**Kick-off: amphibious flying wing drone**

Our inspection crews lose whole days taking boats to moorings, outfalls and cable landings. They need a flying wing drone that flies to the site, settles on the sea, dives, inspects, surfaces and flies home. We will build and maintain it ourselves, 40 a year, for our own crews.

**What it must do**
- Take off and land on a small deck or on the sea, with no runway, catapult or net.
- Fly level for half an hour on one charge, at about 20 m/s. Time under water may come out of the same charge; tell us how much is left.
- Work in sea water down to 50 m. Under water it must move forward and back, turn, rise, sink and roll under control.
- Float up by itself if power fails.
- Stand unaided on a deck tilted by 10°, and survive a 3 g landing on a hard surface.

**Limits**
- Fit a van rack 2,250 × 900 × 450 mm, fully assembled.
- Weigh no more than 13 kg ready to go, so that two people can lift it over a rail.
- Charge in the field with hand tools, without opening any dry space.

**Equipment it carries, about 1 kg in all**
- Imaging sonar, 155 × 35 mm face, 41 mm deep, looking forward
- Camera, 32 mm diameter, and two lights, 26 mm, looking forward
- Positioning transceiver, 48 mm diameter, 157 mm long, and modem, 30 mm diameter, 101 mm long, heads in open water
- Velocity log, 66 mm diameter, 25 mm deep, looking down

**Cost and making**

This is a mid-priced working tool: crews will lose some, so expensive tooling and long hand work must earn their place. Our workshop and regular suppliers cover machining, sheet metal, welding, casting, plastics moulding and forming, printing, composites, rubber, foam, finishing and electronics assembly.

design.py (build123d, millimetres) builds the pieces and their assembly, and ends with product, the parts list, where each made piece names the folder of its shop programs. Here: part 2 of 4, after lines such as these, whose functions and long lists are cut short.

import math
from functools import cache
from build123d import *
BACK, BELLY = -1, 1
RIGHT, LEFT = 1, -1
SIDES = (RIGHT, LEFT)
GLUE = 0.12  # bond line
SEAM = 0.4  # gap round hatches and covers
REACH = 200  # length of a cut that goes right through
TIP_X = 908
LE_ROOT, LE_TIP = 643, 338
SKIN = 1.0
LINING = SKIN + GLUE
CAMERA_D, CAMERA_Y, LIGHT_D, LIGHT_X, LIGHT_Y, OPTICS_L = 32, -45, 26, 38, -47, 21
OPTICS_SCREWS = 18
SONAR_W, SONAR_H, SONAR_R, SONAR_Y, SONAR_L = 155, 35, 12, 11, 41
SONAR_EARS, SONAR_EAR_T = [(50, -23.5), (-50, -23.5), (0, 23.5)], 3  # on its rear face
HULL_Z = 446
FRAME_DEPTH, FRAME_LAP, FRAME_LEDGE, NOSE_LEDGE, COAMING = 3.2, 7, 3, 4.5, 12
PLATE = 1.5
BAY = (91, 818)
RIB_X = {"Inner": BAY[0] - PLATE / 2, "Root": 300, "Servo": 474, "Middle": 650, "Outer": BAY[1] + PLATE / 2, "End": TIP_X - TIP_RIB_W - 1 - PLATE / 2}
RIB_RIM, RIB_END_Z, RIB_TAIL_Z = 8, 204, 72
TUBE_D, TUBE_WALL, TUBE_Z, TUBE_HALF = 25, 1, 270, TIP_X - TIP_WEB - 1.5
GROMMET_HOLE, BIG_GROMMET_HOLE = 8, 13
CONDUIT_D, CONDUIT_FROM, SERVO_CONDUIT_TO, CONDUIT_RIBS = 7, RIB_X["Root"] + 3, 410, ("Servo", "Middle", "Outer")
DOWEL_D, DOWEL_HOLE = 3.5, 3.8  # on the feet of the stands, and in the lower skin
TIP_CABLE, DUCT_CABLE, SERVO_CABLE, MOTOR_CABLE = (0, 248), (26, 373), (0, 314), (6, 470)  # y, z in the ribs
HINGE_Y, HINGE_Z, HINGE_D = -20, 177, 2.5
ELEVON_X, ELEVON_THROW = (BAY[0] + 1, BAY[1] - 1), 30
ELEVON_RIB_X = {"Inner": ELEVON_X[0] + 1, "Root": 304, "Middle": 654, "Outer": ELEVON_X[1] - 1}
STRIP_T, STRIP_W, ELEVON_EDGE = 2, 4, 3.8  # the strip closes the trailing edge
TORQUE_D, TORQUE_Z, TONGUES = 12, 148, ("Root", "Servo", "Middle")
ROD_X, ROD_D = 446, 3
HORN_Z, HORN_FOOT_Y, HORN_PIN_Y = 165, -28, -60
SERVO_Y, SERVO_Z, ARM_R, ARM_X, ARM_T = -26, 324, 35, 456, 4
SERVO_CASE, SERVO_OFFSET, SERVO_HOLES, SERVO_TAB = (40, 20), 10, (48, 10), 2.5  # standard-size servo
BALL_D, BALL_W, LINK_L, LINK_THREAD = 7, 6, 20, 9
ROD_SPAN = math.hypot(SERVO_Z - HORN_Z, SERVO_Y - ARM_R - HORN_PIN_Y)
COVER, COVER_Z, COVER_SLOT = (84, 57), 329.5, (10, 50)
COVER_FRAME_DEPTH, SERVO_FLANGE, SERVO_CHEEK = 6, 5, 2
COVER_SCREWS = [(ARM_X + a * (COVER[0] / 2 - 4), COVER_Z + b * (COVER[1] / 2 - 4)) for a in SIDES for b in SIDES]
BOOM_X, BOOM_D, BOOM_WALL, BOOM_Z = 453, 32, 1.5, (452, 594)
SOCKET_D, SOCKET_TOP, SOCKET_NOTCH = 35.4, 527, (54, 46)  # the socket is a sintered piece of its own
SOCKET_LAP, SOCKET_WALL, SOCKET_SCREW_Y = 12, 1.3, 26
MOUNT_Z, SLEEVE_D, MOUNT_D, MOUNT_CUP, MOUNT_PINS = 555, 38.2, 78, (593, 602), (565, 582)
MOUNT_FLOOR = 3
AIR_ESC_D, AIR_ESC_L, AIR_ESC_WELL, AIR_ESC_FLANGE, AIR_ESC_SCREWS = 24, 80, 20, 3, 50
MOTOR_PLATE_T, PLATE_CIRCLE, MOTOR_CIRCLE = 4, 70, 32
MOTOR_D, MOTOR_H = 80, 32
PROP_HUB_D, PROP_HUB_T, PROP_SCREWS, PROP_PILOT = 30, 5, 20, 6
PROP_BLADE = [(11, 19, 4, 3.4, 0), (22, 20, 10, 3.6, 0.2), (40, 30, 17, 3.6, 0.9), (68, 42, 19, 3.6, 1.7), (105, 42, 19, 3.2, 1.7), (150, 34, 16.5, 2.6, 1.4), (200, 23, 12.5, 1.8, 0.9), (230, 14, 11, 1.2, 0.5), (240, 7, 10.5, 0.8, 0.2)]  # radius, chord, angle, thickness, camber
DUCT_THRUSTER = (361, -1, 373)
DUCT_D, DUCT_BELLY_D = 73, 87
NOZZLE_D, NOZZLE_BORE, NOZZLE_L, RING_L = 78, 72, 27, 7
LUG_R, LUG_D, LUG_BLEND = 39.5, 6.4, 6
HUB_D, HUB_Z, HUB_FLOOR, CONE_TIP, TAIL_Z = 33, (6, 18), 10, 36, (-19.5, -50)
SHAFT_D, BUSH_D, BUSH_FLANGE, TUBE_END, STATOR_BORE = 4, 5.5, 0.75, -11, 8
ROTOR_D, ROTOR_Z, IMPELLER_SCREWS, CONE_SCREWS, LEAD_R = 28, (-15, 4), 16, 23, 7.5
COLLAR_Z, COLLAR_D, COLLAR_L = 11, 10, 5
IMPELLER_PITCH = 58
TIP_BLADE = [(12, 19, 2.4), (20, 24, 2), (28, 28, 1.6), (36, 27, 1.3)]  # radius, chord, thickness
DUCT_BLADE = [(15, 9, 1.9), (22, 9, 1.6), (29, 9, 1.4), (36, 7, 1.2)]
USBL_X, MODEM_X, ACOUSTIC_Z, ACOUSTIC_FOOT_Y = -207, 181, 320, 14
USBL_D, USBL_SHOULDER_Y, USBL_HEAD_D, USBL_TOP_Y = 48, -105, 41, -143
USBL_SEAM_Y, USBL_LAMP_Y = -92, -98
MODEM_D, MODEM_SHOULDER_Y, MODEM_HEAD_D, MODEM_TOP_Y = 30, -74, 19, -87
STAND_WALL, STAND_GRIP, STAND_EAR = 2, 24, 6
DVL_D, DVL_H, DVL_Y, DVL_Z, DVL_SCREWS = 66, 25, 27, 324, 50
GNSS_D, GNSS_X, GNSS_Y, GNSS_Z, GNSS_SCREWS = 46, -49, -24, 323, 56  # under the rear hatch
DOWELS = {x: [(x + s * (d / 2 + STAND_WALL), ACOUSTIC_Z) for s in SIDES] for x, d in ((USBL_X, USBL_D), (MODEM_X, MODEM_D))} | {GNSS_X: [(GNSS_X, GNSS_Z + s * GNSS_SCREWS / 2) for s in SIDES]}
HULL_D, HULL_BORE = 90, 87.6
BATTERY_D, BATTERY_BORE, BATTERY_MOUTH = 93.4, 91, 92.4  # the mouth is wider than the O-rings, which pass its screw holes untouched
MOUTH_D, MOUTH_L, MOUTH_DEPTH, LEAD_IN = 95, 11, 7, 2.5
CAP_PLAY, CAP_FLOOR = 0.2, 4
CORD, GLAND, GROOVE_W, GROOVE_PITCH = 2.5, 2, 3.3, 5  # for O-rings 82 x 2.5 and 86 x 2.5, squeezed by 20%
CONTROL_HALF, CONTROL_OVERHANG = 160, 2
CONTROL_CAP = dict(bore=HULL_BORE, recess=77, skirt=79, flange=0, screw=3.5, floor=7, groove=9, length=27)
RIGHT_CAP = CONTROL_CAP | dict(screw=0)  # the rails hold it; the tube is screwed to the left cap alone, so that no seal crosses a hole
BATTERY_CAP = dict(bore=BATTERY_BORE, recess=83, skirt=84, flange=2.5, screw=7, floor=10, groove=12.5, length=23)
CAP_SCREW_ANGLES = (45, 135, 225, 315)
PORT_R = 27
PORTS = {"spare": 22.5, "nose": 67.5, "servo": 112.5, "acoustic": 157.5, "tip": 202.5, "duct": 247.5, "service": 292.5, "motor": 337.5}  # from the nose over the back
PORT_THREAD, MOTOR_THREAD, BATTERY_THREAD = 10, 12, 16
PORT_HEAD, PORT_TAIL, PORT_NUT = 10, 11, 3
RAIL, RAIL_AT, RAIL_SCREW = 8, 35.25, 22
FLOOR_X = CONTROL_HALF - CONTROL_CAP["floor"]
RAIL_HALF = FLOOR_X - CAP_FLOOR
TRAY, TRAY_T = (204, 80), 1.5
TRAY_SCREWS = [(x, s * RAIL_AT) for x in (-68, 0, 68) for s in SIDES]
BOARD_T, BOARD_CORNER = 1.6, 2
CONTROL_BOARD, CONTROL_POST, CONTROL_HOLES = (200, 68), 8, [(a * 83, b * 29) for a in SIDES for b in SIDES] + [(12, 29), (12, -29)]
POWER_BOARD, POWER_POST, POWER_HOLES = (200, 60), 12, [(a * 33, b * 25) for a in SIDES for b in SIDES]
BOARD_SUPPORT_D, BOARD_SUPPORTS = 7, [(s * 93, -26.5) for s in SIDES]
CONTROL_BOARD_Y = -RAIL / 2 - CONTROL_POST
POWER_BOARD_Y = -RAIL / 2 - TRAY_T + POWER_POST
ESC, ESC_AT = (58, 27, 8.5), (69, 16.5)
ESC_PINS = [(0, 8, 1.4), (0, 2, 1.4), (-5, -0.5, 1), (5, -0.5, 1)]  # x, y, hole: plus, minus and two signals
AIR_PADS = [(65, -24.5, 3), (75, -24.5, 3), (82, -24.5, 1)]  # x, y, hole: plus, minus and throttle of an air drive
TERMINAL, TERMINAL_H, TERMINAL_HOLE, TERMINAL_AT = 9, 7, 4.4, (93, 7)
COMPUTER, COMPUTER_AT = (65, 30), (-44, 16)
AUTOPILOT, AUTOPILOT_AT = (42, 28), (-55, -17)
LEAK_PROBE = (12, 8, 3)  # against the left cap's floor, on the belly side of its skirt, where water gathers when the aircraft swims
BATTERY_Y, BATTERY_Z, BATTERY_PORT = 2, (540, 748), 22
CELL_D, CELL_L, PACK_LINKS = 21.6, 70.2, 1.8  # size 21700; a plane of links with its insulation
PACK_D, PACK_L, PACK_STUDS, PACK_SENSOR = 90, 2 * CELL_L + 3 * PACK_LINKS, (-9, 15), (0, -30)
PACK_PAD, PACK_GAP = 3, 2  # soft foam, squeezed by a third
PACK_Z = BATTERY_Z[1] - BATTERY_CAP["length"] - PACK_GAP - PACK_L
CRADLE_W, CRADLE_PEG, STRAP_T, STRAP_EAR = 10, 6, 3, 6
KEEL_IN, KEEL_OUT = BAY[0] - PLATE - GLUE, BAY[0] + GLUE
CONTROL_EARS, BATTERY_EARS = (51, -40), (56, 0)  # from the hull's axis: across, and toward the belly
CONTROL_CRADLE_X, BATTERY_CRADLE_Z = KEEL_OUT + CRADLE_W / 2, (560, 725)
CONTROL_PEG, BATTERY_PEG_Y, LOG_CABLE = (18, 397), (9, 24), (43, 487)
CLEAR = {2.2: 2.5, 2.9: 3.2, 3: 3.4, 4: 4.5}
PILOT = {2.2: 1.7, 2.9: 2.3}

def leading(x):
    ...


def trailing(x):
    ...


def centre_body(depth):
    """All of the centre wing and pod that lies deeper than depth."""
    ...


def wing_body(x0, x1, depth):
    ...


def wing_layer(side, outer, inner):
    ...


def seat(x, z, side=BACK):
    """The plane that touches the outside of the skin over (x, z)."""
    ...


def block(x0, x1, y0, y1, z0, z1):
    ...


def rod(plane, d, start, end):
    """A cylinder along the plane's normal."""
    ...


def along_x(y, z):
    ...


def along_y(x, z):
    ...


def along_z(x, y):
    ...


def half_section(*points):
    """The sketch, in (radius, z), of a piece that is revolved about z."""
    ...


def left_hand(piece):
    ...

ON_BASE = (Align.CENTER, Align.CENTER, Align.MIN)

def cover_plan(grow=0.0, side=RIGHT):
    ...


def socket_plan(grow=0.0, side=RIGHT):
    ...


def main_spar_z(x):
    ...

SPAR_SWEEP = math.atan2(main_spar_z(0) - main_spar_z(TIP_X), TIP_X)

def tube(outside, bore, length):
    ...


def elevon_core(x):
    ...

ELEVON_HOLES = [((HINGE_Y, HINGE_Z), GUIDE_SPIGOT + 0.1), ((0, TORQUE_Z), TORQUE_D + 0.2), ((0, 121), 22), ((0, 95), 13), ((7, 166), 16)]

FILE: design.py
def elevon_rib(name):
    x = ELEVON_RIB_X[name]
    with BuildPart() as part:
        with BuildSketch(Plane.YZ):
            add(Plane.YZ.offset(x).to_local_coords(Face(elevon_core(x))))
            Rectangle(REACH, 2 * RIB_TAIL_Z, mode=Mode.SUBTRACT)
            for at, d in ELEVON_HOLES:
                with Locations(at):
                    Circle(d / 2, mode=Mode.SUBTRACT)
        extrude(amount=PLATE / 2, both=True)
    return part.part


def make_inner_elevon_rib():
    return elevon_rib("Inner")


def make_root_elevon_rib():
    return elevon_rib("Root")


def make_middle_elevon_rib():
    return elevon_rib("Middle")


def make_outer_elevon_rib():
    return elevon_rib("Outer")


def make_trailing_strip():
    with BuildPart() as part:
        with BuildSketch():
            Polygon(*((x, trailing(x)) for x in ELEVON_X), *((x, trailing(x) + STRIP_W) for x in ELEVON_X[::-1]), align=None)
        extrude(amount=STRIP_T / 2, both=True)
    return part.part


def make_torque_tube():
    return tube(TORQUE_D, TORQUE_D - 2 * TUBE_WALL, ELEVON_X[1] - ELEVON_X[0])


@cache
def make_right_horn_block():
    """Two ribs joined by the horn's pad; its fork on the servo rib's tongue sets the end play"""
    x0, x1, horn = ROD_X - 11, RIB_X["Servo"] + 4, along_y(ROD_X, HORN_Z)
    with BuildPart() as part:
        add([block(x, x + 2, -REACH, REACH, RIB_TAIL_Z, REACH) for x in (x0, x1 - 2)])
        add([block(x0, x1, -REACH, HINGE_Y + 2, HORN_Z - 12, HORN_Z + 7), block(x1 - 8, x1, -REACH, HINGE_Y + 5, HORN_Z, REACH)])
        add(Solid.make_loft([elevon_core(x) for x in ELEVON_X], ruled=True), mode=Mode.INTERSECT)
        add(rod(horn, 19, HORN_FOOT_Y, HINGE_Y + 2))
        add([rod(horn, CLEAR[4], -REACH, 0), rod(horn, 9, HORN_FOOT_Y + 6, 0), *(rod(along_x(*at), d + 0.1, x0, x1) for at, d in ELEVON_HOLES)], mode=Mode.SUBTRACT)
        with BuildSketch(along_x(HINGE_Y, HINGE_Z + 5).offset(RIB_X["Servo"])):
            Rectangle(30, 19.4)
        extrude(amount=PLATE / 2 + 0.3, both=True, mode=Mode.SUBTRACT)
    return part.part


def make_left_horn_block():
    return left_hand(make_right_horn_block())


HORN_PIN = HORN_FOOT_Y - HORN_PIN_Y
HORN_PROFILE = [(9.5, 0), (9.5, 2), (8, 3.5), (8, 11), (4.5, 16), (4.5, 20), (7, 24.5), (7, HORN_PIN + 4), (6, HORN_PIN + 5)]
HORN_SLOT_Z, HORN_FLATS, HORN_TAP = HORN_PIN - 8, 12, 9


def make_horn():
    with BuildPart() as part:
        revolve(half_section((0, 0), *HORN_PROFILE, (0, HORN_PROFILE[-1][1])), Axis.Z)
        with Locations((0, 0, HORN_SLOT_Z)):
            Box(BALL_W + 0.1, 20, 20, align=ON_BASE, mode=Mode.SUBTRACT)
            with GridLocations(HORN_FLATS + 4, 0, 2, 1):
                Box(4, 20, 20, align=ON_BASE, mode=Mode.SUBTRACT)
        add([rod(along_x(0, HORN_PIN), 3, -10, 0), rod(along_x(0, HORN_PIN), 3.1, 0, 10)], mode=Mode.SUBTRACT)
        add([rod(Plane.XY, 4, 0, HORN_TAP), rod(Plane.XY, 3.3, 0, HORN_TAP + 2)], mode=Mode.SUBTRACT)
    return part.part


PUSHROD_L = round(ROD_SPAN - 2 * (LINK_L - LINK_THREAD) - 2)


def make_pushrod():
    with BuildPart() as part:
        Cylinder(ROD_D / 2, PUSHROD_L)
    return part.part


def make_ball_link():
    with BuildPart() as part:
        add(rod(along_x(0, 0), BALL_D + 2.4, -1.6, 1.6))
        revolve(half_section((0, 4), (1.5, 4), (1.5, 8), (2.7, 10.5), (2.7, LINK_L), (0, LINK_L)), Axis.Z)
        Sphere(BALL_D / 2 + 0.03, rotation=(0, 90, 0), mode=Mode.SUBTRACT)
        add(rod(Plane.XY, ROD_D, LINK_L - LINK_THREAD, LINK_L), mode=Mode.SUBTRACT)
    return part.part


def make_link_ball():
    with BuildPart() as part:
        Sphere(BALL_D / 2, rotation=(0, 90, 0))
        Box(BALL_W - 1, BALL_D + 1, BALL_D + 1, mode=Mode.INTERSECT)
        add(rod(along_x(0, 0), 4.6, -BALL_W / 2, BALL_W / 2))
        add(rod(along_x(0, 0), 3.05, -BALL_W, BALL_W), mode=Mode.SUBTRACT)
    return part.part


SERVO_FACE_X = RIB_X["Servo"] - PLATE / 2
SPLINE_TOP = SERVO_FACE_X - ARM_X


def make_servo():  # z = 0 under its tabs
    with BuildPart() as part:
        with BuildSketch(Plane.XY.offset(-27)):
            with Locations((SERVO_OFFSET, 0)):
                RectangleRounded(*SERVO_CASE, 1.5)
        extrude(amount=37)
        with BuildSketch():
            with Locations((SERVO_OFFSET, 0)):
                RectangleRounded(54, 18, 2)
                with GridLocations(*SERVO_HOLES, 2, 2):
                    Circle(CLEAR[3] / 2, mode=Mode.SUBTRACT)
        extrude(amount=SERVO_TAB)
        Cylinder(7, 12, align=ON_BASE)
        add(rod(Plane.XY, 6.1, 0, 12), mode=Mode.SUBTRACT)
    return part.part


def spline_plan(grow=0.0):  # 25-tooth servo spline
    with BuildSketch() as plan:
        Polygon(*[Vector((2.95 if k % 2 else 2.7) + grow, 0).rotate(Axis.Z, k * 7.2) for k in range(50)], align=None)
    return plan.sketch


def make_servo_output():
    with BuildPart() as part:
        add(rod(Plane.XY, 6, 0.05, SPLINE_TOP - 4.5))
        extrude(Plane.XY.offset(SPLINE_TOP) * spline_plan(), -4.5)
        add(rod(Plane.XY, 3, SPLINE_TOP - 7, SPLINE_TOP), mode=Mode.SUBTRACT)
    return part.part


ARM_BOSS = ARM_X - ROD_X - BALL_W / 2


def make_servo_arm():
    with BuildPart() as part:
        with BuildSketch():
            Circle(6.5)
            with Locations((-ARM_R, 0)):
                Circle(3.5)
            Polygon((0, -4.5), (0, 4.5), (-ARM_R, 3), (-ARM_R, -3), align=None)
        extrude(amount=ARM_T / 2, both=True)
        add([rod(Plane.XY, 10, -4, 0), rod(along_z(-ARM_R, 0), 6, 0, ARM_BOSS)])
        extrude(spline_plan(0.01), -4, mode=Mode.SUBTRACT)
        add([rod(Plane.XY, 3.2, 0, ARM_T), rod(along_z(-ARM_R, 0), 3, -ARM_T, ARM_BOSS)], mode=Mode.SUBTRACT)
    return part.part


@cache
def make_right_servo_cover():
    """The servo hangs under it on a flange between two cheeks, and lifts out with it"""
    x0, x1 = ARM_X + 6, ARM_X + COVER[0] / 2 - 9
    y, inside, foot = SERVO_Y + SERVO_OFFSET, SERVO_CASE[1] / 2 + 0.3, SERVO_Y + SERVO_OFFSET + SERVO_HOLES[0] / 2 + 4.5
    with BuildPart() as doubler:
        add([block(x0, x1, -REACH, 0, *sorted((SERVO_Z + s * (inside + 1), COVER_Z + s * (COVER[1] / 2 - FRAME_LEDGE - SEAM)))) for s in SIDES])
        add(wing_layer(BACK, SKIN / 4, FRAME_DEPTH), mode=Mode.INTERSECT)
    with BuildPart() as bracket:
        with BuildSketch(Plane.XY.offset(SERVO_Z)):
            Polygon((x0, -60), (x1, -60), (x1, SERVO_Y), (SERVO_FACE_X + SERVO_FLANGE, foot), (SERVO_FACE_X, foot), (x0, SERVO_Y), align=None)
        extrude(amount=inside + SERVO_CHEEK, both=True)
        add([block(*span, -REACH, REACH, SERVO_Z - inside, SERVO_Z + inside) for span in ((0, SERVO_FACE_X), (SERVO_FACE_X + SERVO_FLANGE, TIP_X))], mode=Mode.SUBTRACT)
        with BuildSketch(along_x(y, SERVO_Z)):
            Rectangle(SERVO_CASE[0] + 0.6, 2 * inside)
            with GridLocations(*SERVO_HOLES, 2, 2):
                Circle(2)
        extrude(amount=TIP_X, mode=Mode.SUBTRACT)
        add(wing_body(x0 - 5, x1 + 5, SKIN / 2), mode=Mode.INTERSECT)
    with BuildPart() as part:
        with BuildSketch(Plane.XZ):
            add(cover_plan(-SEAM))
            with Locations((ARM_X - 1.5, COVER_Z)):
                RectangleRounded(*COVER_SLOT, 1, mode=Mode.SUBTRACT)
        extrude(amount=REACH)
        add(wing_layer(BACK, -0.3, LINING), mode=Mode.INTERSECT)
        add([rod(seat(*p), CLEAR[2.2], -3, 3) for p in COVER_SCREWS], mode=Mode.SUBTRACT)
        add([doubler.part, bracket.part])
    return part.part


def make_left_servo_cover():
    return left_hand(make_right_servo_cover())


@cache
def make_right_cover_frame():
    with BuildPart() as part:
        with BuildSketch(Plane.XZ):
            add(cover_plan(FRAME_LAP))
            add(cover_plan(-FRAME_LEDGE), mode=Mode.SUBTRACT)
            with Locations(COVER_SCREWS):
                RectangleRounded(8, 8, 2)
        extrude(amount=REACH)
        add(wing_layer(BACK, LINING, COVER_FRAME_DEPTH), mode=Mode.INTERSECT)
        add([rod(seat(*p), PILOT[2.2], 0, -8) for p in COVER_SCREWS], mode=Mode.SUBTRACT)
        add(block(ARM_X, TIP_X, SERVO_Y - 14.5, 0, SERVO_Z - 13, SERVO_Z + 13), mode=Mode.SUBTRACT)  # lets the servo's case slide under
    return part.part


def make_left_cover_frame():
    return left_hand(make_right_cover_frame())


# ---------------------------------------------------------------- air drives

def spar_plane(side, y=0.0):
    """The middle of the main spar behind a boom; its normal points forward."""
    sin, cos = side * math.sin(SPAR_SWEEP), math.cos(SPAR_SWEEP)
    return Plane((side * BOOM_X, y, main_spar_z(BOOM_X)), x_dir=(cos, 0, -sin), z_dir=(sin, 0, cos))


def socket_screws(side):
    return [spar_plane(side, s * SOCKET_SCREW_Y) for s in SIDES]


@cache
def make_right_boom_socket():
    """Fills a notch in the leading edge."""
    axis = Plane((BOOM_X, 0, 0), x_dir=(1, 0, 0), z_dir=(0, 0, 1))
    spar_face = spar_plane(RIGHT).offset(PLATE / 2)
    edge_normal = Vector(LE_ROOT - LE_TIP, 0, TIP_X).normalized()
    with BuildPart() as room:
        add(wing_body(BOOM_X - 52, BOOM_X + 52, LINING + SOCKET_WALL))
        add(block(BOOM_X - SOCKET_WALL / 2, BOOM_X + SOCKET_WALL / 2, -REACH, REACH, 0, LE_ROOT), mode=Mode.SUBTRACT)
        add(spar_plane(RIGHT) * block(-17, 15, -REACH, REACH, 0, 3), mode=Mode.SUBTRACT)
        add([rod(p, 9, 0, 9) for p in socket_screws(RIGHT)], mode=Mode.SUBTRACT)
    with BuildPart() as lap:
        with BuildSketch(Plane.XZ):
            add(socket_plan(SOCKET_LAP))
            with Locations((BOOM_X, leading(BOOM_X))):
                Rectangle(SOCKET_LAP, REACH)
        extrude(amount=REACH, both=True)
        add(wing_body(BOOM_X - 48, BOOM_X + 48, LINING), mode=Mode.INTERSECT)
    with BuildPart() as part:
        extrude(Plane.XZ * socket_plan(-0.2), REACH, both=True)
        add(wing_body(BOOM_X - 50, BOOM_X + 50, 0), mode=Mode.INTERSECT)
        add(lap.part)
        add(room.part, mode=Mode.SUBTRACT)
        for rise, flare in ((-15, 3.4), (-7, 3), (-1, 2.2), (3, 0.8), (9, 0.15)):  # the blend into the leading edge
            with BuildSketch(Plane((BOOM_X, 0, leading(BOOM_X) + rise), x_dir=(0, 1, 0), z_dir=edge_normal)):
                Ellipse(SOCKET_D / 2 + flare / 2, (SOCKET_D / 2 + flare) / edge_normal.Z)
        blend = loft(mode=Mode.PRIVATE)
        add(blend - wing_body(BOOM_X - 40, BOOM_X + 40, SKIN / 2))
        add(rod(axis, SOCKET_D, main_spar_z(BOOM_X) - 10, SOCKET_TOP))
        split(bisect_by=spar_face)
        add([rod(axis, BOOM_D + 0.3, BOOM_Z[0], SOCKET_TOP), rod(axis, BOOM_D - 2, 0, BOOM_Z[0])], mode=Mode.SUBTRACT)
        add([rod(p, 4, 0, 8) for p in socket_screws(RIGHT)], mode=Mode.SUBTRACT)
        add(Solid.make_cone(BOOM_D / 2, BOOM_D / 2 + 0.6, 0.6, axis.offset(SOCKET_TOP - 0.6)), mode=Mode.SUBTRACT)
        with BuildSketch(Plane.YZ.offset(BOOM_X)):  # way out for the motor cable
            with Locations((0, BOOM_Z[0] - 19)):
                SlotOverall(30, 18, rotation=90)
        extrude(amount=-SOCKET_D, mode=Mode.SUBTRACT)
    return part.part


def make_left_boom_socket():
    return left_hand(make_right_boom_socket())


def make_boom():
    with BuildPart() as part:
        add(tube(BOOM_D, BOOM_D - 2 * BOOM_WALL, BOOM_Z[1] - BOOM_Z[0]))
        add([rod(along_y(0, z - BOOM_Z[0]), CLEAR[3], -BOOM_D, BOOM_D) for z in MOUNT_PINS], mode=Mode.SUBTRACT)
    return part.part


CUP_FROM, CUP_TO = (z - MOUNT_Z for z in MOUNT_CUP)
BOOM_STOP = BOOM_Z[1] - MOUNT_Z
MOUNT_OUTSIDE = [(SLEEVE_D / 2 - 0.8, 0), (SLEEVE_D / 2, 0.8), (SLEEVE_D / 2, CUP_FROM - 1), (SLEEVE_D / 2 + 1, CUP_FROM), (MOUNT_D / 2 - 1, CUP_FROM), (MOUNT_D / 2, CUP_FROM + 1), (MOUNT_D / 2, CUP_TO)]
MOUNT_BORE = [(BOOM_D / 2 + 0.55, 0), (BOOM_D / 2 + 0.05, 0.5), (BOOM_D / 2 + 0.05, BOOM_STOP), (12.5, BOOM_STOP)]
MOUNT_POCKET = [(31.5, CUP_TO), (31.5, CUP_FROM + MOUNT_FLOOR), (12.5, CUP_FROM + MOUNT_FLOOR)]
AIR_ESC_Z = MOUNT_CUP[0] + MOUNT_FLOOR


def make_motor_mount():
    with BuildPart() as part:
        revolve(half_section(*MOUNT_OUTSIDE, *MOUNT_POCKET, *MOUNT_BORE[::-1]), Axis.Z)
        with PolarLocations(PLATE_CIRCLE / 2, 4, 45):
            Hole(CLEAR[3] / 2)
        with GridLocations(AIR_ESC_SCREWS, 0, 2, 1):
            Hole(CLEAR[3] / 2)
        add([rod(along_y(0, z - MOUNT_Z), 3, -BOOM_D, BOOM_D) for z in MOUNT_PINS], mode=Mode.SUBTRACT)
    return part.part


def make_air_esc():
    """Hangs in the boom; its flange, on z = 0, leads its heat into the mount and so to the slipstream. The motor's leads are soldered through the window of its well, and potted"""
    with BuildPart() as part:
        with BuildSketch():
            SlotOverall(AIR_ESC_SCREWS + 10, AIR_ESC_D - 1)
            with GridLocations(AIR_ESC_SCREWS, 0, 2, 1):
                Circle(1.5, mode=Mode.SUBTRACT)
        extrude(amount=AIR_ESC_FLANGE)
        add(rod(Plane.XY, AIR_ESC_D, -AIR_ESC_L, AIR_ESC_FLANGE))
        add(rod(Plane.XY, AIR_ESC_D - 6, -AIR_ESC_WELL, AIR_ESC_FLANGE), mode=Mode.SUBTRACT)
        add(block(-7, 7, 0, AIR_ESC_D, -AIR_ESC_WELL, -2), mode=Mode.SUBTRACT)
    return part.part


def motor_plate_blank():
    with BuildSketch() as plan:
        Circle(MOUNT_D / 2)
        Circle(9, mode=Mode.SUBTRACT)
        with PolarLocations(MOTOR_CIRCLE / 2, 4, 45):
            Circle(CLEAR[4] / 2, mode=Mode.SUBTRACT)
        with PolarLocations(24, 4):  # drains
            Circle(10, mode=Mode.SUBTRACT)
    return plan.sketch


def make_motor_plate():
    with BuildPart() as part:
        extrude(motor_plate_blank(), MOTOR_PLATE_T)
        with PolarLocations(PLATE_CIRCLE / 2, 4, 45):
            Hole(1.5)
    return part.part


MOTOR_BEARINGS = (5, 21)


def make_air_motor_stator():
    with BuildPart() as part:
        revolve(half_section((0, 0), (38, 0), (38, 2), (21, 2), (21, 7), (11, 7), (11, 26), (8, 26), (8, 21), (7, 21), (7, 10), (8, 10), (8, 3), (0, 3)), Axis.Z)
        with BuildSketch(Plane.XY.offset(9)):
            Circle(34.5)
            with PolarLocations(31, 24):
                Rectangle(10, 2, mode=Mode.SUBTRACT)
            Circle(10, mode=Mode.SUBTRACT)
        extrude(amount=15)
        with PolarLocations(MOTOR_CIRCLE / 2, 4, 45):
            Cylinder(2, 7, align=ON_BASE, mode=Mode.SUBTRACT)
    return part.part


def make_air_motor_rotor():
    r = MOTOR_D / 2
    with BuildPart() as part:
        bell = [(35, 2.6), (r - 1, 2.6), (r, 3.6), (r, 9), (r - 0.6, 9.6), (r - 0.6, 23), (r, 23.6), (r, 27), (r - 3, 30), (16, MOTOR_H)]
        revolve(half_section((0, 4), (4, 4), (4, 26), (5.2, 26), (5.2, 27), (35, 27), *bell, (PROP_PILOT / 2, MOTOR_H), (PROP_PILOT / 2, MOTOR_H + 4), (0, MOTOR_H + 4)), Axis.Z)
        add([rod(along_z(s * PROP_SCREWS / 2, 0), 3, 27, MOTOR_H) for s in SIDES], mode=Mode.SUBTRACT)
    return part.part


def make_motor_bearing_outer():
    return tube(16, 10.8, 5)


def make_motor_bearing_inner():
    return tube(10.6, 8, 5)


def blade_section(radius, chord, angle, thickness, camber, z):
    """A cambered section across x, its leading edge toward +y and raised by angle."""
    plane = Plane((radius, 0, z), x_dir=Vector(0, 1, 0).rotate(Axis.X, angle), z_dir=(1, 0, 0))
    shape = [(-0.5, 0.1), (-0.15, 0.48), (0.25, 0.55), (0.5, 0), (0.25, -0.42), (-0.15, -0.3), (-0.5, -0.1)]
    points = [plane.from_local_coords((u * chord, v * thickness + camber * (1 - 4 * u * u))) for u, v in shape]
    return Wire([Edge.make_spline(points, parameters=list(range(len(points)))), Edge.make_line(points[-1], points[0])])


@cache
def make_right_propeller():
    blade = Solid.make_loft([blade_section(r, c, a, t, f, max(PROP_HUB_T / 2, 0.5 + c / 2 * math.sin(math.radians(a)))) for r, c, a, t, f in PROP_BLADE])
    with BuildPart() as part:
        Cylinder(PROP_HUB_D / 2, PROP_HUB_T, align=ON_BASE, rotation=(0, 0, 90))
        with PolarLocations(0, 2):
            add(blade)
        Hole(PROP_PILOT / 2 + 0.03)
        with GridLocations(PROP_SCREWS, 0, 2, 1):
            Hole(1.6)
    return part.part


def make_left_propeller():
    return left_hand(make_right_propeller())


# ---------------------------------------------------------------- thrusters

def shroud_plan():
    """Outline of the shroud, with its four ribs blended in."""
    with BuildSketch() as plan:
        Circle(NOZZLE_BORE / 2 + 1.2)
        with PolarLocations(LUG_R, 4):
            Circle(LUG_D / 2)
        fillet([v for v in plan.vertices() if abs(v.X * v.Y) > 1], LUG_BLEND)
        Circle(NOZZLE_BORE / 2 + 0.9, mode=Mode.SUBTRACT)
    return plan.sketch


def make_thruster_base():
    """Inlet ring, four arms, hub and bearing tube in one."""
    with BuildPart() as part:
        r, bore = HUB_D / 2, NOZZLE_BORE / 2
        revolve(half_section((0, TUBE_END), (STATOR_BORE / 2 - 0.4, TUBE_END), (STATOR_BORE / 2 - 0.1, TUBE_END + 0.5), (STATOR_BORE / 2 - 0.1, ROTOR_Z[1]), (5, ROTOR_Z[1]), (5, HUB_Z[0]), (r, HUB_Z[0]), (r, HUB_Z[1]), (r - 2, HUB_Z[1]), (r - 2, HUB_FLOOR), (0, HUB_FLOOR)), Axis.Z)
        revolve(half_section((bore, 0), (NOZZLE_D / 2, 0), (NOZZLE_D / 2, RING_L - 1), (NOZZLE_D / 2 - 0.8, RING_L), (bore + 0.8, RING_L), (bore, RING_L - 2)), Axis.Z)
        arm = extrude(half_section((r - 1, HUB_Z[0] + 1), (bore + 0.5, 0.5), (bore + 0.5, RING_L - 1.5), (bore - 6, RING_L - 0.2), (r - 1, HUB_Z[1] - 0.5)), 1.1, both=True, mode=Mode.PRIVATE)
        with PolarLocations(0, 4):
            add(arm)
        extrude(shroud_plan(), RING_L)
        with PolarLocations(LUG_R, 4):
            Cylinder(CLEAR[2.9] / 2, RING_L, align=ON_BASE, mode=Mode.SUBTRACT)
        for s in SIDES:
            add(rod(along_z(0, s * CONE_SCREWS / 2), 7, HUB_FLOOR, HUB_Z[1]))
            add(rod(along_z(0, s * CONE_SCREWS / 2), PILOT[2.2], HUB_FLOOR, HUB_Z[1]), mode=Mode.SUBTRACT)
        Hole(BUSH_D / 2)
        add(rod(along_z(-LEAD_R, 0), 4.6, HUB_Z[0], HUB_FLOOR), mode=Mode.SUBTRACT)
        add(rod(Plane((0, 0, COLLAR_Z + COLLAR_L / 2), z_dir=(1, 1, 0)), 4.5, 0, HUB_D / 2 + 1), mode=Mode.SUBTRACT)  # drain, and way in for the key
    return part.part


def make_thruster_nozzle():
    """Shroud, four vanes and the tail cone."""
    with BuildPart() as part:
        r, bore = HUB_D / 2, NOZZLE_BORE / 2
        revolve(half_section((bore, 0), (bore, -NOZZLE_L), (bore + 1.6, -NOZZLE_L), (NOZZLE_D / 2, -6), (NOZZLE_D / 2, 0)), Axis.Z)
        with BuildSketch(Plane.XZ):
            with BuildLine():
                RadiusArc((r, TAIL_Z[0]), (0.8, TAIL_Z[1]), 48)
                Polyline((0.8, TAIL_Z[1]), (0, TAIL_Z[1]), (0, TAIL_Z[1] + 3), (r - 6.5, TAIL_Z[0] - 15), (r - 1.6, TAIL_Z[0]), (r, TAIL_Z[0]))
            make_face()
        revolve(axis=Axis.Z)
        vane = extrude(half_section((r - 1.2, TAIL_Z[0] - 0.5), (r - 4.2, -NOZZLE_L - 5), (bore + 0.5, 0.5 - NOZZLE_L), (bore + 0.5, TAIL_Z[0] + 1)), 0.7, both=True, mode=Mode.PRIVATE)
        with PolarLocations(0, 4):
            add(vane)
        extrude(shroud_plan(), -NOZZLE_L)
        add([rod(along_z(s * LUG_R, 0), CLEAR[2.9], -NOZZLE_L, 0) for s in SIDES], mode=Mode.SUBTRACT)
        add([rod(along_z(0, s * LUG_R), PILOT[2.9], -11, 0) for s in SIDES], mode=Mode.SUBTRACT)
    return part.part


def make_thruster_cone():
    length = CONE_TIP - HUB_Z[1]
    with BuildPart() as part:
        with BuildSketch(Plane.XZ):
            Ellipse(HUB_D / 2, length)
            Ellipse(8, length - 3, mode=Mode.SUBTRACT)
            Rectangle(HUB_D, length + 1, align=Align.MIN, mode=Mode.INTERSECT)
        revolve(axis=Axis.Z)
        for s in SIDES:
            screw = along_z(0, s * CONE_SCREWS / 2)
            add([rod(screw, CLEAR[2.2], 0, 3), rod(screw, 4.8, 3, length)], mode=Mode.SUBTRACT)
        with BuildSketch(Plane.YZ):  # way out for the cable
            SlotOverall(26, 6, rotation=90)
        extrude(amount=-HUB_D, mode=Mode.SUBTRACT)
    return part.part


def impeller(rows, blades, camber):
    """Thin blades of circular arcs, at one pitch; camber: as a share of the chord."""
    with BuildPart() as blade:
        for radius, chord, thickness in rows:
            with BuildSketch(Plane((radius, 0, -8), x_dir=(0, 2 * math.pi * radius, IMPELLER_PITCH), z_dir=(1, 0, 0))):
                with BuildLine():
                    for s in SIDES:
                        ThreePointArc((-chord / 2, s * 0.4), (0, camber * chord + s * thickness / 2), (chord / 2, s * 0.4))
                        Line((s * chord / 2, -0.4), (s * chord / 2, 0.4))
                make_face()
        loft()
        Cylinder(NOZZLE_BORE / 2 - 1.2, 2 * NOZZLE_L, rotation=(0, 0, 180), mode=Mode.INTERSECT)
    with BuildPart() as part:
        Cylinder(HUB_D / 2 - 0.5, ROTOR_Z[1], align=ON_BASE, rotation=(0, 0, 180 / blades))
        extrude(part.faces().sort_by(Axis.Z)[0], 2 - ROTOR_Z[0])
        with PolarLocations(0, blades):
            add(blade.part)
        add(rod(Plane.XY, ROTOR_D + 0.3, ROTOR_Z[0], ROTOR_Z[1]), mode=Mode.SUBTRACT)
        chamfer(part.edges().filter_by(GeomType.CIRCLE).group_by(Axis.Z)[-1].sort_by(SortBy.RADIUS)[0], 0.5)
        with GridLocations(IMPELLER_SCREWS, 0, 2, 1):
            Hole(CLEAR[3] / 2)
    return part.part


@cache
def make_right_thruster_propeller():
    return impeller(TIP_BLADE, 3, 0.03)


@cache
def make_right_duct_propeller():
    """Pushes both ways. Its four slim blades stand behind the arms, and leave the duct open."""
    return impeller(DUCT_BLADE, 4, 0)


def make_left_duct_propeller():
    return left_hand(make_right_duct_propeller())


def make_left_thruster_propeller():
    return left_hand(make_right_thruster_propeller())


def make_thruster_stator():  # potted, with the stub of its cable
    with BuildPart() as part:
        add([rod(Plane.XY, 22, -9, ROTOR_Z[1]), rod(along_z(-LEAD_R, 0), 4.2, 0, HUB_FLOOR)])
        Hole(STATOR_BORE / 2)
    return part.part


def make_thruster_rotor():  # magnet can on its shaft
    floor, r = TUBE_END - 1, SHAFT_D / 2 - 0.02
    with BuildPart() as part:
        revolve(half_section((0, ROTOR_Z[0]), (ROTOR_D / 2, ROTOR_Z[0]), (ROTOR_D / 2, ROTOR_Z[1]), (11.5, ROTOR_Z[1]), (11.5, floor + 1.5), (5, floor + 1.5), (5, floor), (r, floor), (r, COLLAR_Z + COLLAR_L), (r - 0.4, COLLAR_Z + COLLAR_L + 0.5), (0, COLLAR_Z + COLLAR_L + 0.5)), Axis.Z)
        add([rod(along_z(s * IMPELLER_SCREWS / 2, 0), 3, ROTOR_Z[0], floor + 2) for s in SIDES], mode=Mode.SUBTRACT)
    return part.part


def make_thruster_bush():  # z = 0 under its flange; sold oversize for a reamed seat
    with BuildPart() as part:
        add([rod(Plane.XY, BUSH_D + 0.05, -5, 0), rod(Plane.XY, 7.5, 0, BUSH_FLANGE)])
        Hole(SHAFT_D / 2 + 0.01)
    return part.part

def make_shaft_collar():
    with BuildPart() as part:
        add(tube(COLLAR_D, SHAFT_D, COLLAR_L))
        add(rod(along_x(0, COLLAR_L / 2), 3, 0, COLLAR_D), mode=Mode.SUBTRACT)
    return part.part


@cache
def make_right_duct_liner():
    """The thruster comes in from the belly, and is screwed to the shoulder."""
    x, y, z = DUCT_THRUSTER
    step, small, large = y - NOZZLE_L, DUCT_D / 2, DUCT_BELLY_D / 2
    with BuildPart() as part:
        wall = half_section((small, -60), (small + 3, -60), (small + 3, -44), (small + 1.2, -41), (small + 1.2, step - 2), (large + 1.2, step - 2), (large + 1.2, 40), (large + 3, 43), (large + 3, 60), (large, 60), (large, step), (small, step))
        revolve(along_y(x, z) * wall, Axis((x, 0, z), (0, 1, 0)))
        add(wing_body(x - 55, x + 55, LINING), mode=Mode.INTERSECT)
        add((rod(along_y(x, z), 2 * large + 2.4, 41, 60) - rod(along_y(x, z), 2 * large, 0, 60)) & wing_body(x - 55, x + 55, 0))  # spigot in the lower skin
        add(block(x - 10, x + 10, -5, 5, SERVO_CABLE[1] - 5, z - large + 0.5) - rod(along_y(x, z), 2 * large + 1, -6, 6))  # eye for the servo's conduit
        add(rod(along_x(*SERVO_CABLE), CONDUIT_D + 0.3, 0, TIP_X), mode=Mode.SUBTRACT)
        add([rod(along_y(x + s * (LUG_R + 0.6), z), 7, step - 13, step - 1) for s in SIDES])
        add([rod(along_y(x + s * LUG_R, z), PILOT[2.9], step - 12, step) for s in SIDES], mode=Mode.SUBTRACT)
        add(rod(along_x(*DUCT_CABLE), GROMMET_HOLE, 0, x), mode=Mode.SUBTRACT)
    return part.part


def make_left_duct_liner():
    return left_hand(make_right_duct_liner())


# ---------------------------------------------------------------- sensors

def make_camera():
    with BuildPart() as part:
        Cylinder(CAMERA_D / 2, OPTICS_L, align=ON_BASE)
        chamfer(part.edges().sort_by(Axis.Z)[-1], 1.5)
        with Locations((0, 0, OPTICS_L - 3)):
            Sphere(12)
        add(rod(Plane.XY, 9, -10.5, 0))
        add([rod(along_z(0, s * OPTICS_SCREWS / 2), 3, 0, 5) for s in SIDES], mode=Mode.SUBTRACT)
    return part.part


def make_light():
    r = LIGHT_D / 2
    with BuildPart() as part:
        revolve(half_section((0, 0), (r, 0), (r, OPTICS_L + 1), (r - 1, OPTICS_L + 2), (r - 3, OPTICS_L + 2), (4, OPTICS_L - 3), (0, OPTICS_L - 1)), Axis.Z)
        add([rod(along_z(0, s * OPTICS_SCREWS / 2), 3, 0, 5) for s in SIDES], mode=Mode.SUBTRACT)
    return part.part


def make_sonar():
    with BuildPart() as part:
        with BuildSketch():
            RectangleRounded(SONAR_W, SONAR_H, SONAR_R)
        extrude(amount=SONAR_L + 2)
        with BuildSketch(Plane.YZ):  # its face follows the chin
            with BuildLine():
                ThreePointArc((-SONAR_H / 2 - 1, SONAR_L + 0.5), (0, SONAR_L), (SONAR_H / 2 + 1, SONAR_L - 6))
                Polyline((SONAR_H / 2 + 1, SONAR_L - 6), (SONAR_H / 2 + 1, 0), (-SONAR_H / 2 - 1, 0), (-SONAR_H / 2 - 1, SONAR_L + 0.5))
            make_face()
        extrude(amount=SONAR_W, both=True, mode=Mode.INTERSECT)
        with Locations((0, -SONAR_H / 2, SONAR_L + 1)), GridLocations(12, 0, 12, 1):
            Box(3, 16, 4, mode=Mode.SUBTRACT)
        with BuildSketch():
            for x, y in SONAR_EARS:
                with Locations((x, y / 2)):
                    SlotCenterToCenter(abs(y), 9, rotation=90)
                with Locations((x, y)):
                    Circle(CLEAR[3] / 2 + 0.1, mode=Mode.SUBTRACT)
            RectangleRounded(SONAR_W, SONAR_H, SONAR_R)
        extrude(amount=-SONAR_EAR_T)
    return part.part


ACOUSTIC_GLAND = 3  # in the foot, so that the unit draws out through the skin


def acoustic_unit(d, shoulder_y, head_d, top_y, taper):
    shoulder, top = ACOUSTIC_FOOT_Y - shoulder_y, ACOUSTIC_FOOT_Y - top_y
    with BuildPart() as part:
        revolve(half_section((0, 0), (d / 2 - 1, 0), (d / 2, 1), (d / 2, shoulder - 1), (head_d / 2, shoulder + taper), (head_d / 2, top), (0, top)), Axis.Z)
        fillet(part.edges().filter_by(GeomType.CIRCLE).sort_by(Axis.Z)[-1], 2)
        add(rod(Plane.XY, 9, -ACOUSTIC_GLAND, 0))
    return part.part


def make_usbl():
    """With the seam of its end cap, and the window of its status lamp toward the nose."""
    r, seam = USBL_D / 2, ACOUSTIC_FOOT_Y - USBL_SEAM_Y
    with BuildPart() as part:
        add(acoustic_unit(USBL_D, USBL_SHOULDER_Y, USBL_HEAD_D, USBL_TOP_Y, 1.5))
        revolve(half_section((r - 0.6, seam), (r + 0.6, seam - 1.2), (r + 0.6, seam + 1.2)), Axis.Z, mode=Mode.SUBTRACT)
        with BuildSketch(along_y(0, ACOUSTIC_FOOT_Y - USBL_LAMP_Y).offset(r - 1)):
            SlotOverall(8, 5)
        extrude(amount=2, mode=Mode.SUBTRACT)
    return part.part


def make_modem():
    return acoustic_unit(MODEM_D, MODEM_SHOULDER_Y, MODEM_HEAD_D, MODEM_TOP_Y, 6)


def stand_screw(x, d):
    return along_x(ACOUSTIC_FOOT_Y - STAND_GRIP + 6, ACOUSTIC_Z + d / 2 + STAND_WALL + 4).offset(x)


def dowels(x):
    """They find a stand's place in the lower skin"""
    return [rod(along_y(*p), DOWEL_D, y - 4, y - 0.3) for p in DOWELS[x] for y in [seat(*p, BELLY).origin.Y]]


def stand(x, d):
    """A slit collar on a foot that is bonded to the lower skin"""
    axis, screw, top = along_y(x, ACOUSTIC_Z), stand_screw(x, d), ACOUSTIC_FOOT_Y - STAND_GRIP
    with BuildPart() as part:
        add(rod(axis, d + 2 * STAND_WALL, top, REACH))
        add([rod(along_y(*p), 7, ACOUSTIC_FOOT_Y + 26, REACH) for p in DOWELS[x]])
        add(centre_body(LINING), mode=Mode.INTERSECT)
        add(dowels(x))
        add(block(x - STAND_EAR, x + STAND_EAR, top, top + 12, ACOUSTIC_Z, screw.origin.Z + 4.5))
        add([rod(axis, d + 0.25, top, ACOUSTIC_FOOT_Y), rod(axis, d - 6, top, REACH), rod(axis, d, ACOUSTIC_FOOT_Y + 2, REACH)], mode=Mode.SUBTRACT)
        add(block(x - 0.75, x + 0.75, top, ACOUSTIC_FOOT_Y - 2, ACOUSTIC_Z, ACOUSTIC_Z + d), mode=Mode.SUBTRACT)
        add([rod(screw, CLEAR[3], 0, STAND_EAR), rod(screw, 4, -STAND_EAR, 0)], mode=Mode.SUBTRACT)
        add(rod(along_z(x, ACOUSTIC_FOOT_Y + 21), 18, 0, LE_ROOT), mode=Mode.SUBTRACT)
    return part.part


def make_usbl_stand():
    return stand(USBL_X, USBL_D)


def make_modem_stand():
    return stand(MODEM_X, MODEM_D)


def make_velocity_log():  # four transducers look out of the belly
    with BuildPart() as part:
        Cylinder(DVL_D / 2, DVL_H, align=ON_BASE)
        chamfer(part.edges().sort_by(Axis.Z)[-1], 3)
        with Locations((0, 0, DVL_H)), PolarLocations(17, 4):
            Cylinder(10, 2, mode=Mode.SUBTRACT)
        with PolarLocations(DVL_SCREWS / 2, 4, 45):
            Cylinder(1.5, 6, align=ON_BASE, mode=Mode.SUBTRACT)
        add(rod(Plane.XY, 10, -14, 0))
    return part.part


def make_log_bracket():
    axis = along_y(0, DVL_Z)
    with BuildPart() as part:
        add(rod(axis, DVL_D + 6, DVL_Y - 2, REACH))
        add(centre_body(LINING), mode=Mode.INTERSECT)
        add(rod(axis, DVL_D + 4, DVL_Y, REACH) & centre_body(0))  # spigot in the lower skin
        add([rod(axis, DVL_D + 1.5, DVL_Y, REACH), rod(axis, 38, 0, REACH)], mode=Mode.SUBTRACT)
        with Locations(axis.offset(DVL_Y)), PolarLocations(DVL_SCREWS / 2, 4, 45):
            Cylinder(CLEAR[3] / 2, 6, mode=Mode.SUBTRACT)
    return part.part


def make_navigation_module():
    with BuildPart() as part:
        Cylinder(GNSS_D / 2, 16, align=ON_BASE)
        fillet(part.edges().sort_by(Axis.Z)[-1], 3)
        with BuildSketch():
            SlotOverall(GNSS_SCREWS + 9, 9)
            with GridLocations(GNSS_SCREWS, 0, 2, 1):
                Circle(CLEAR[3] / 2, mode=Mode.SUBTRACT)
        extrude(amount=2)
    return part.part


def make_navigation_stand():
    posts = [along_y(GNSS_X, GNSS_Z + s * GNSS_SCREWS / 2) for s in SIDES]
    with BuildPart() as part:
        add([rod(post, 8, GNSS_Y, REACH) for post in posts])
        add(block(GNSS_X - 0.75, GNSS_X + 0.75, GNSS_Y, REACH, GNSS_Z - GNSS_SCREWS / 2, GNSS_Z + GNSS_SCREWS / 2))
        add(block(GNSS_X - 22, GNSS_X + 11, GNSS_Y, REACH, GNSS_Z - 0.75, GNSS_Z + 0.75))
        add(centre_body(LINING), mode=Mode.INTERSECT)
        add(dowels(GNSS_X))
        add([rod(post, 4, GNSS_Y, GNSS_Y + 8) for post in posts], mode=Mode.SUBTRACT)
    return part.part


FITTING_TAIL = 16


def fitting(head_d, knob_d, knob_h):
    with BuildPart() as part:
        revolve(half_section((0, -FITTING_TAIL), (3, -FITTING_TAIL), (3, 0), (head_d / 2, 0), (head_d / 2, 1), (knob_d / 2, 2), (knob_d / 2, knob_h), (0, knob_h)), Axis.Z)
        fillet(part.edges().filter_by(GeomType.CIRCLE).sort_by(Axis.Z)[-1], 1)
    return part.part


def make_arming_switch():
    return fitting(10, 6, 4)


def make_aerial():
    return fitting(8.5, 4, 5)


# ---------------------------------------------------------------- hulls

def hull_tube(outside, bore, screws):
    """outside, bore: (radius, z) from end to end; screws: the z of each ring of holes."""
    with BuildPart() as part:
        revolve(half_section(*outside, *bore[::-1]), Axis.Z)
        add([rod(radial(a, z), CLEAR[3], HULL_D / 4, HULL_D) for z in screws for a in CAP_SCREW_ANGLES], mode=Mode.SUBTRACT)
    return part.part


def both_ends(length, *points):
    return [*points, *((r, length - z) for r, z in points[::-1])]


def radial(angle, z):
    return Plane((0, 0, z), x_dir=(0, 0, 1), z_dir=Vector(1, 0, 0).rotate(Axis.Z, angle))


CONTROL_L, BATTERY_L = 2 * (CONTROL_HALF + CONTROL_OVERHANG), BATTERY_Z[1] - BATTERY_Z[0] - 2 * BATTERY_CAP["flange"]
BATTERY_SCREW = BATTERY_CAP["screw"] - BATTERY_CAP["flange"]
CONTROL_TUBE = (both_ends(CONTROL_L, (HULL_D / 2, 0)), both_ends(CONTROL_L, (HULL_BORE / 2 + 0.6, 0), (HULL_BORE / 2, LEAD_IN)), [CONTROL_L - CONTROL_OVERHANG - CONTROL_CAP["screw"]])
BATTERY_TUBE = (both_ends(BATTERY_L, (MOUTH_D / 2, 0), (MOUTH_D / 2, MOUTH_L - 2), (BATTERY_D / 2, MOUTH_L)),
                both_ends(BATTERY_L, (BATTERY_MOUTH / 2 + 0.3, 0), (BATTERY_MOUTH / 2, 0.8), (BATTERY_MOUTH / 2, MOUTH_DEPTH), (BATTERY_BORE / 2, MOUTH_DEPTH + LEAD_IN)), [BATTERY_SCREW, BATTERY_L - BATTERY_SCREW])


def make_control_hull_tube():
    return hull_tube(*CONTROL_TUBE)


def make_battery_hull_tube():
    return hull_tube(*BATTERY_TUBE)


def cap_outside(bore, flange, length):
    """(radius, z) from the wet end. A flanged cap has a land that fills the tube's mouth under the screws."""
    r, land, step = (bore - CAP_PLAY) / 2, (BATTERY_MOUTH - CAP_PLAY) / 2, flange + MOUTH_DEPTH
    rim = [(MOUTH_D / 2 - 0.5, 0), (MOUTH_D / 2, 0.5), (MOUTH_D / 2, flange), (land, flange), (land, step), (r, step + 1)] if flange else [(r - 0.5, 0), (r, 0.5)]
    return [*rim, (r, length - 1), (r - 0.5, length)]


def end_cap(ports, bore, recess, skirt, flange, screw, floor, groove, length):
    """A plug with two O-rings; z = 0 is its wet end. The screws through the tube lie outside the seals."""
    r, root = (bore - CAP_PLAY) / 2, bore / 2 - GLAND
    with BuildPart() as part:
        revolve(half_section((0, floor), (recess / 2, floor), (recess / 2, 0), *cap_outside(bore, flange, length), (skirt / 2, length), (skirt / 2, floor + CAP_FLOOR), (0, floor + CAP_FLOOR)), Axis.Z)
        for z in (groove, groove + GROOVE_PITCH):
            revolve(half_section((root, z), (r + 1, z), (r + 1, z + GROOVE_W), (root, z + GROOVE_W)), Axis.Z, mode=Mode.SUBTRACT)
        if screw:
            add([rod(radial(a, screw), 3, recess / 2 - 1, r + 2) for a in CAP_SCREW_ANGLES], mode=Mode.SUBTRACT)
        for x, y, thread in ports:
            with Locations((x, y)):
                Hole(thread / 2 + 0.1)
        if not flange:
            with Locations([radial(a, RAIL_SCREW).offset(r) for a in (0, 180)]):
                CounterSinkHole(CLEAR[3] / 2, 3.6, depth=5, counter_sink_angle=90)
    return part.part


def cap_plane(side):
    return Plane((side * CONTROL_HALF, 0, HULL_Z), x_dir=(0, 0, 1), z_dir=(-side, 0, 0))


def port(side, name):
    """The wet face of a control cap at one of its ports; its normal points outboard."""
    r, angle = (0, 0) if name == "centre" else (PORT_R, math.radians(PORTS[name]))
    return Plane((side * FLOOR_X, -r * math.sin(angle), HULL_Z + r * math.cos(angle)), x_dir=(0, 0, 1), z_dir=(side, 0, 0))


def cap_ports(side):
    threads = {name: PORT_THREAD for name in PORTS} | {"motor": MOTOR_THREAD, "centre": BATTERY_THREAD if side == RIGHT else PORT_THREAD}
    return [(*tuple(cap_plane(side).to_local_coords(port(side, name).origin))[:2], thread) for name, thread in threads.items()]


FRONT_PORTS, REAR_PORTS = [(0, 0, PORT_THREAD)], [(BATTERY_PORT, 0, BATTERY_THREAD)]


def make_right_control_cap():
    return end_cap(cap_ports(RIGHT), **RIGHT_CAP)


def make_left_control_cap():
    return end_cap(cap_ports(LEFT), **CONTROL_CAP)


def make_front_battery_cap():
    return end_cap(FRONT_PORTS, **BATTERY_CAP)


def make_rear_battery_cap():
    return end_cap(REAR_PORTS, **BATTERY_CAP)


def make_tray_rail():
    """Holds the caps apart against the water, and leads the tray's heat into them."""
    with BuildPart() as part:
        Box(2 * RAIL_HALF, RAIL, RAIL)
        fillet(part.edges().filter_by(Axis.X), 0.5)
        with Locations([(x, 0) for x, z in TRAY_SCREWS if z > 0]):
            Hole(1.5)
        add([rod(along_y(s * (CONTROL_HALF - RAIL_SCREW), 0), 3, -RAIL, RAIL) for s in SIDES], mode=Mode.SUBTRACT)
    return part.part


def tray_blank():
    with BuildSketch() as plan:
        RectangleRounded(*TRAY, 3)
        RectangleRounded(54, 42, 6, mode=Mode.SUBTRACT)
        with Locations([(s * ESC_AT[0], 12) for s in SIDES]):
            RectangleRounded(54, 22, 6, mode=Mode.SUBTRACT)
        with Locations(TRAY_SCREWS):
            Circle(CLEAR[3] / 2, mode=Mode.SUBTRACT)
    return plan.sketch


def make_tray():
    with BuildPart() as part:
        extrude(tray_blank(), TRAY_T)
        with Locations(CONTROL_HOLES + POWER_HOLES):
            Hole(2.1)
    return part.part


def board(size, holes):
    with BuildPart() as part:
        with BuildSketch():
            RectangleRounded(*size, BOARD_CORNER)
            with Locations(holes):
                Circle(1.6, mode=Mode.SUBTRACT)
        extrude(amount=BOARD_T)
    return part.part


def make_control_board():
    return board(CONTROL_BOARD, CONTROL_HOLES)


def make_power_board():
    with BuildPart() as part:
        add(board(POWER_BOARD, POWER_HOLES))
        with Locations([(TERMINAL_AT[0], s * TERMINAL_AT[1]) for s in SIDES]):
            Hole(TERMINAL_HOLE / 2)
        for s in SIDES:
            add([rod(along_z(s * x, y), d, 0, BOARD_T) for x, y, d in AIR_PADS], mode=Mode.SUBTRACT)
            add([rod(along_z(s * ESC_AT[0] + u, ESC_AT[1] + v), d, 0, BOARD_T) for u, v, d in ESC_PINS], mode=Mode.SUBTRACT)
    return part.part


def make_thruster_esc():
    """z = 0 is its heat plate, on the tray. Its case stays 2 clear of the power board, which only its pins reach."""
    with BuildPart() as part:
        Box(*ESC, align=ON_BASE)
        fillet(part.edges().filter_by(Axis.Z), 2)
        add([rod(along_z(x, y), d - 0.2, 0, POWER_POST - TRAY_T + BOARD_T + 1) for x, y, d in ESC_PINS])
    return part.part


def plug_in_module(size, case):
    with BuildPart() as part:
        with GridLocations(0, size[1] - 4, 1, 2):
            Box(size[0] - 10, 2.5, 5, align=ON_BASE)
        with BuildSketch(Plane.XY.offset(5)):
            RectangleRounded(*size, 2.5)
        extrude(amount=BOARD_T)
        with BuildSketch(Plane.XY.offset(5 + BOARD_T)):
            RectangleRounded(*case[:2], 1.5)
        extrude(amount=case[2])
    return part.part


def make_mission_computer():
    return plug_in_module(COMPUTER, (44, 20, 6))


def make_flight_controller():
    return plug_in_module(AUTOPILOT, (34, 20, 7))


def make_stacking_connector():
    with BuildPart() as part:
        Box(5, 20.4, POWER_BOARD_Y - CONTROL_BOARD_Y, align=ON_BASE)
    return part.part


def make_board_support():
    """Backs the power board where its leads are screwed and soldered on."""
    with BuildPart() as part:
        Cylinder(BOARD_SUPPORT_D / 2, POWER_POST - TRAY_T, align=ON_BASE)
        chamfer(part.edges().sort_by(Axis.Z)[-1], 0.5)
    return part.part


def make_leak_probe():
    """A sponge on two contacts; its adhesive back follows the cap's skirt."""
    radius = CONTROL_CAP["skirt"] / 2 - GLUE
    with BuildPart() as part:
        Box(*LEAK_PROBE, align=ON_BASE)
        add(rod(along_x(0, radius), 2 * radius, -REACH, REACH), mode=Mode.INTERSECT)
    return part.part


def make_power_terminal():
    with BuildPart() as part:
        Box(TERMINAL, TERMINAL, TERMINAL_H, align=ON_BASE)
        Hole(2)
    return part.part


def bulkhead_part(thread, head_d, mouth_d=0):
    """A hexagon head on z = 0, and a fine thread through the cap; the O-ring in its face is not drawn"""
    with BuildPart() as part:
        with BuildSketch():
            RegularPolygon((thread + 4) / 2, 6, major_radius=False)
        extrude(amount=3)
        add([rod(Plane.XY, head_d, 3, PORT_HEAD), rod(Plane.XY, thread, -PORT_TAIL, 0)])
        if mouth_d:
            add(rod(Plane.XY, mouth_d, 4, PORT_HEAD), mode=Mode.SUBTRACT)
            add(rod(Plane.XY, mouth_d - 2, 4, PORT_HEAD - 0.5))
    return part.part


def make_signal_connector():
    return bulkhead_part(PORT_THREAD, 13, 9)


def make_motor_connector():
    return bulkhead_part(MOTOR_THREAD, 17, 13)


def make_power_penetrator():
    return bulkhead_part(BATTERY_THREAD, 17)


def make_vent_plug():
    return bulkhead_part(PORT_THREAD, 11)


def make_depth_sensor():
    return bulkhead_part(PORT_THREAD, 12, 5)


ELBOW_AT, ELBOW_L = 16, 10


def make_battery_penetrator():
    with BuildPart() as part:
        add(bulkhead_part(BATTERY_THREAD, 16))
        with Locations((1, 0, ELBOW_AT - 0.5)):
            Box(2 * ELBOW_L - 2, 16, 11)
    return part.part


def bulkhead_nut(thread):
    with BuildPart() as part:
        with BuildSketch():
            RegularPolygon((thread + 3) / 2, 6, major_radius=False)
            Circle(thread / 2, mode=Mode.SUBTRACT)
        extrude(amount=PORT_NUT)
    return part.part


def make_fitting_nut():
    return bulkhead_nut(6)


def make_nut_m10():
    return bulkhead_nut(PORT_THREAD)


def make_nut_m12():
    return bulkhead_nut(MOTOR_THREAD)


def make_nut_m16():
    return bulkhead_nut(BATTERY_THREAD)


def make_battery_pack():
    """Two layers of twelve cells in holders. The terminals stand between the cells; the wrap is not drawn"""
    with BuildPart() as part:
        for z0, z1 in ((0, 8), (PACK_L / 2 - 3, PACK_L / 2 + 3), (PACK_L - 5, PACK_L)):
            add(rod(Plane.XY, PACK_D, z0, z1))
        for radius, start in ((12.6, 60), (33.1, 0), (33.1, 38.5), (33.1, 81.5)):
            with PolarLocations(radius, 3, start):
                Cylinder(CELL_D / 2, PACK_L, align=ON_BASE)
        add(rod(Plane.XY, PACK_D - 18, PACK_L, PACK_L + 9) - rod(Plane.XY, 18, 0, 2 * PACK_L))  # protection board, in the front cap's skirt
        add(block(-22, 22, 23, 35, -10, 0))  # fuse
        add(block(PACK_SENSOR[0] - 6, PACK_SENSOR[0], PACK_SENSOR[1] - 4, PACK_SENSOR[1] + 4, -6, 0))  # the thermistor's socket
        add([rod(along_z(PACK_STUDS[0], s * PACK_STUDS[1]), 4, 0, 7) for s in SIDES], mode=Mode.SUBTRACT)
    return part.part


def make_pack_spacer():
    with BuildPart() as part:
        add(tube(PACK_D, PACK_D - 4, PACK_Z - BATTERY_Z[0] - BATTERY_CAP["length"]))
        chamfer(part.edges().filter_by(GeomType.CIRCLE).group_by(SortBy.RADIUS)[-1], 0.4)
    return part.part


def make_pack_pad():
    return tube(PACK_D, PACK_D - 16, PACK_PAD)


def control_station(side):
    return Plane((side * CONTROL_CRADLE_X, 0, HULL_Z), x_dir=(0, 0, -1), z_dir=(1, 0, 0))


def battery_station(z):
    return Plane((0, BATTERY_Y, z))


def battery_cradle(z, stop=0):
    """A flanged bulkhead, pegged between the keels; stop: how far behind it a lip takes the hull's weight on landing."""
    station, ear = battery_station(z), BATTERY_EARS[0]
    with BuildPart() as pockets:
        with BuildSketch(station.offset(2 - CRADLE_W / 2)):
            with Locations((0, 2)):
                Rectangle(2 * KEEL_IN - 5, HULL_D, align=(Align.CENTER, Align.MIN))
            Circle(BATTERY_D / 2 + 2, mode=Mode.SUBTRACT)
            Rectangle(2 * ear + 10, 22, mode=Mode.SUBTRACT)
            Rectangle(40, REACH, mode=Mode.SUBTRACT)
        extrude(amount=CRADLE_W)
        add(centre_body(FRAME_DEPTH), mode=Mode.INTERSECT)
    with BuildPart() as part:
        add(station * block(-KEEL_IN, KEEL_IN, 0, HULL_D, -CRADLE_W / 2, CRADLE_W / 2))
        if stop:
            add(station * block(-20, 20, 37, HULL_D, -stop - 4, 0))
            add(rod(station, MOUTH_D + 0.6, -stop, -CRADLE_W / 2), mode=Mode.SUBTRACT)
        add(rod(station, BATTERY_D, -CRADLE_W, CRADLE_W), mode=Mode.SUBTRACT)
        add(centre_body(LINING), mode=Mode.INTERSECT)
        add(pockets.part, mode=Mode.SUBTRACT)
        add([rod(along_x(y, z), CRADLE_PEG, s * (KEEL_IN - 1), s * BAY[0]) for y in BATTERY_PEG_Y for s in SIDES])
        add([station * rod(along_y(s * ear, 0), 5, 0, 9) for s in SIDES], mode=Mode.SUBTRACT)
    return part.part
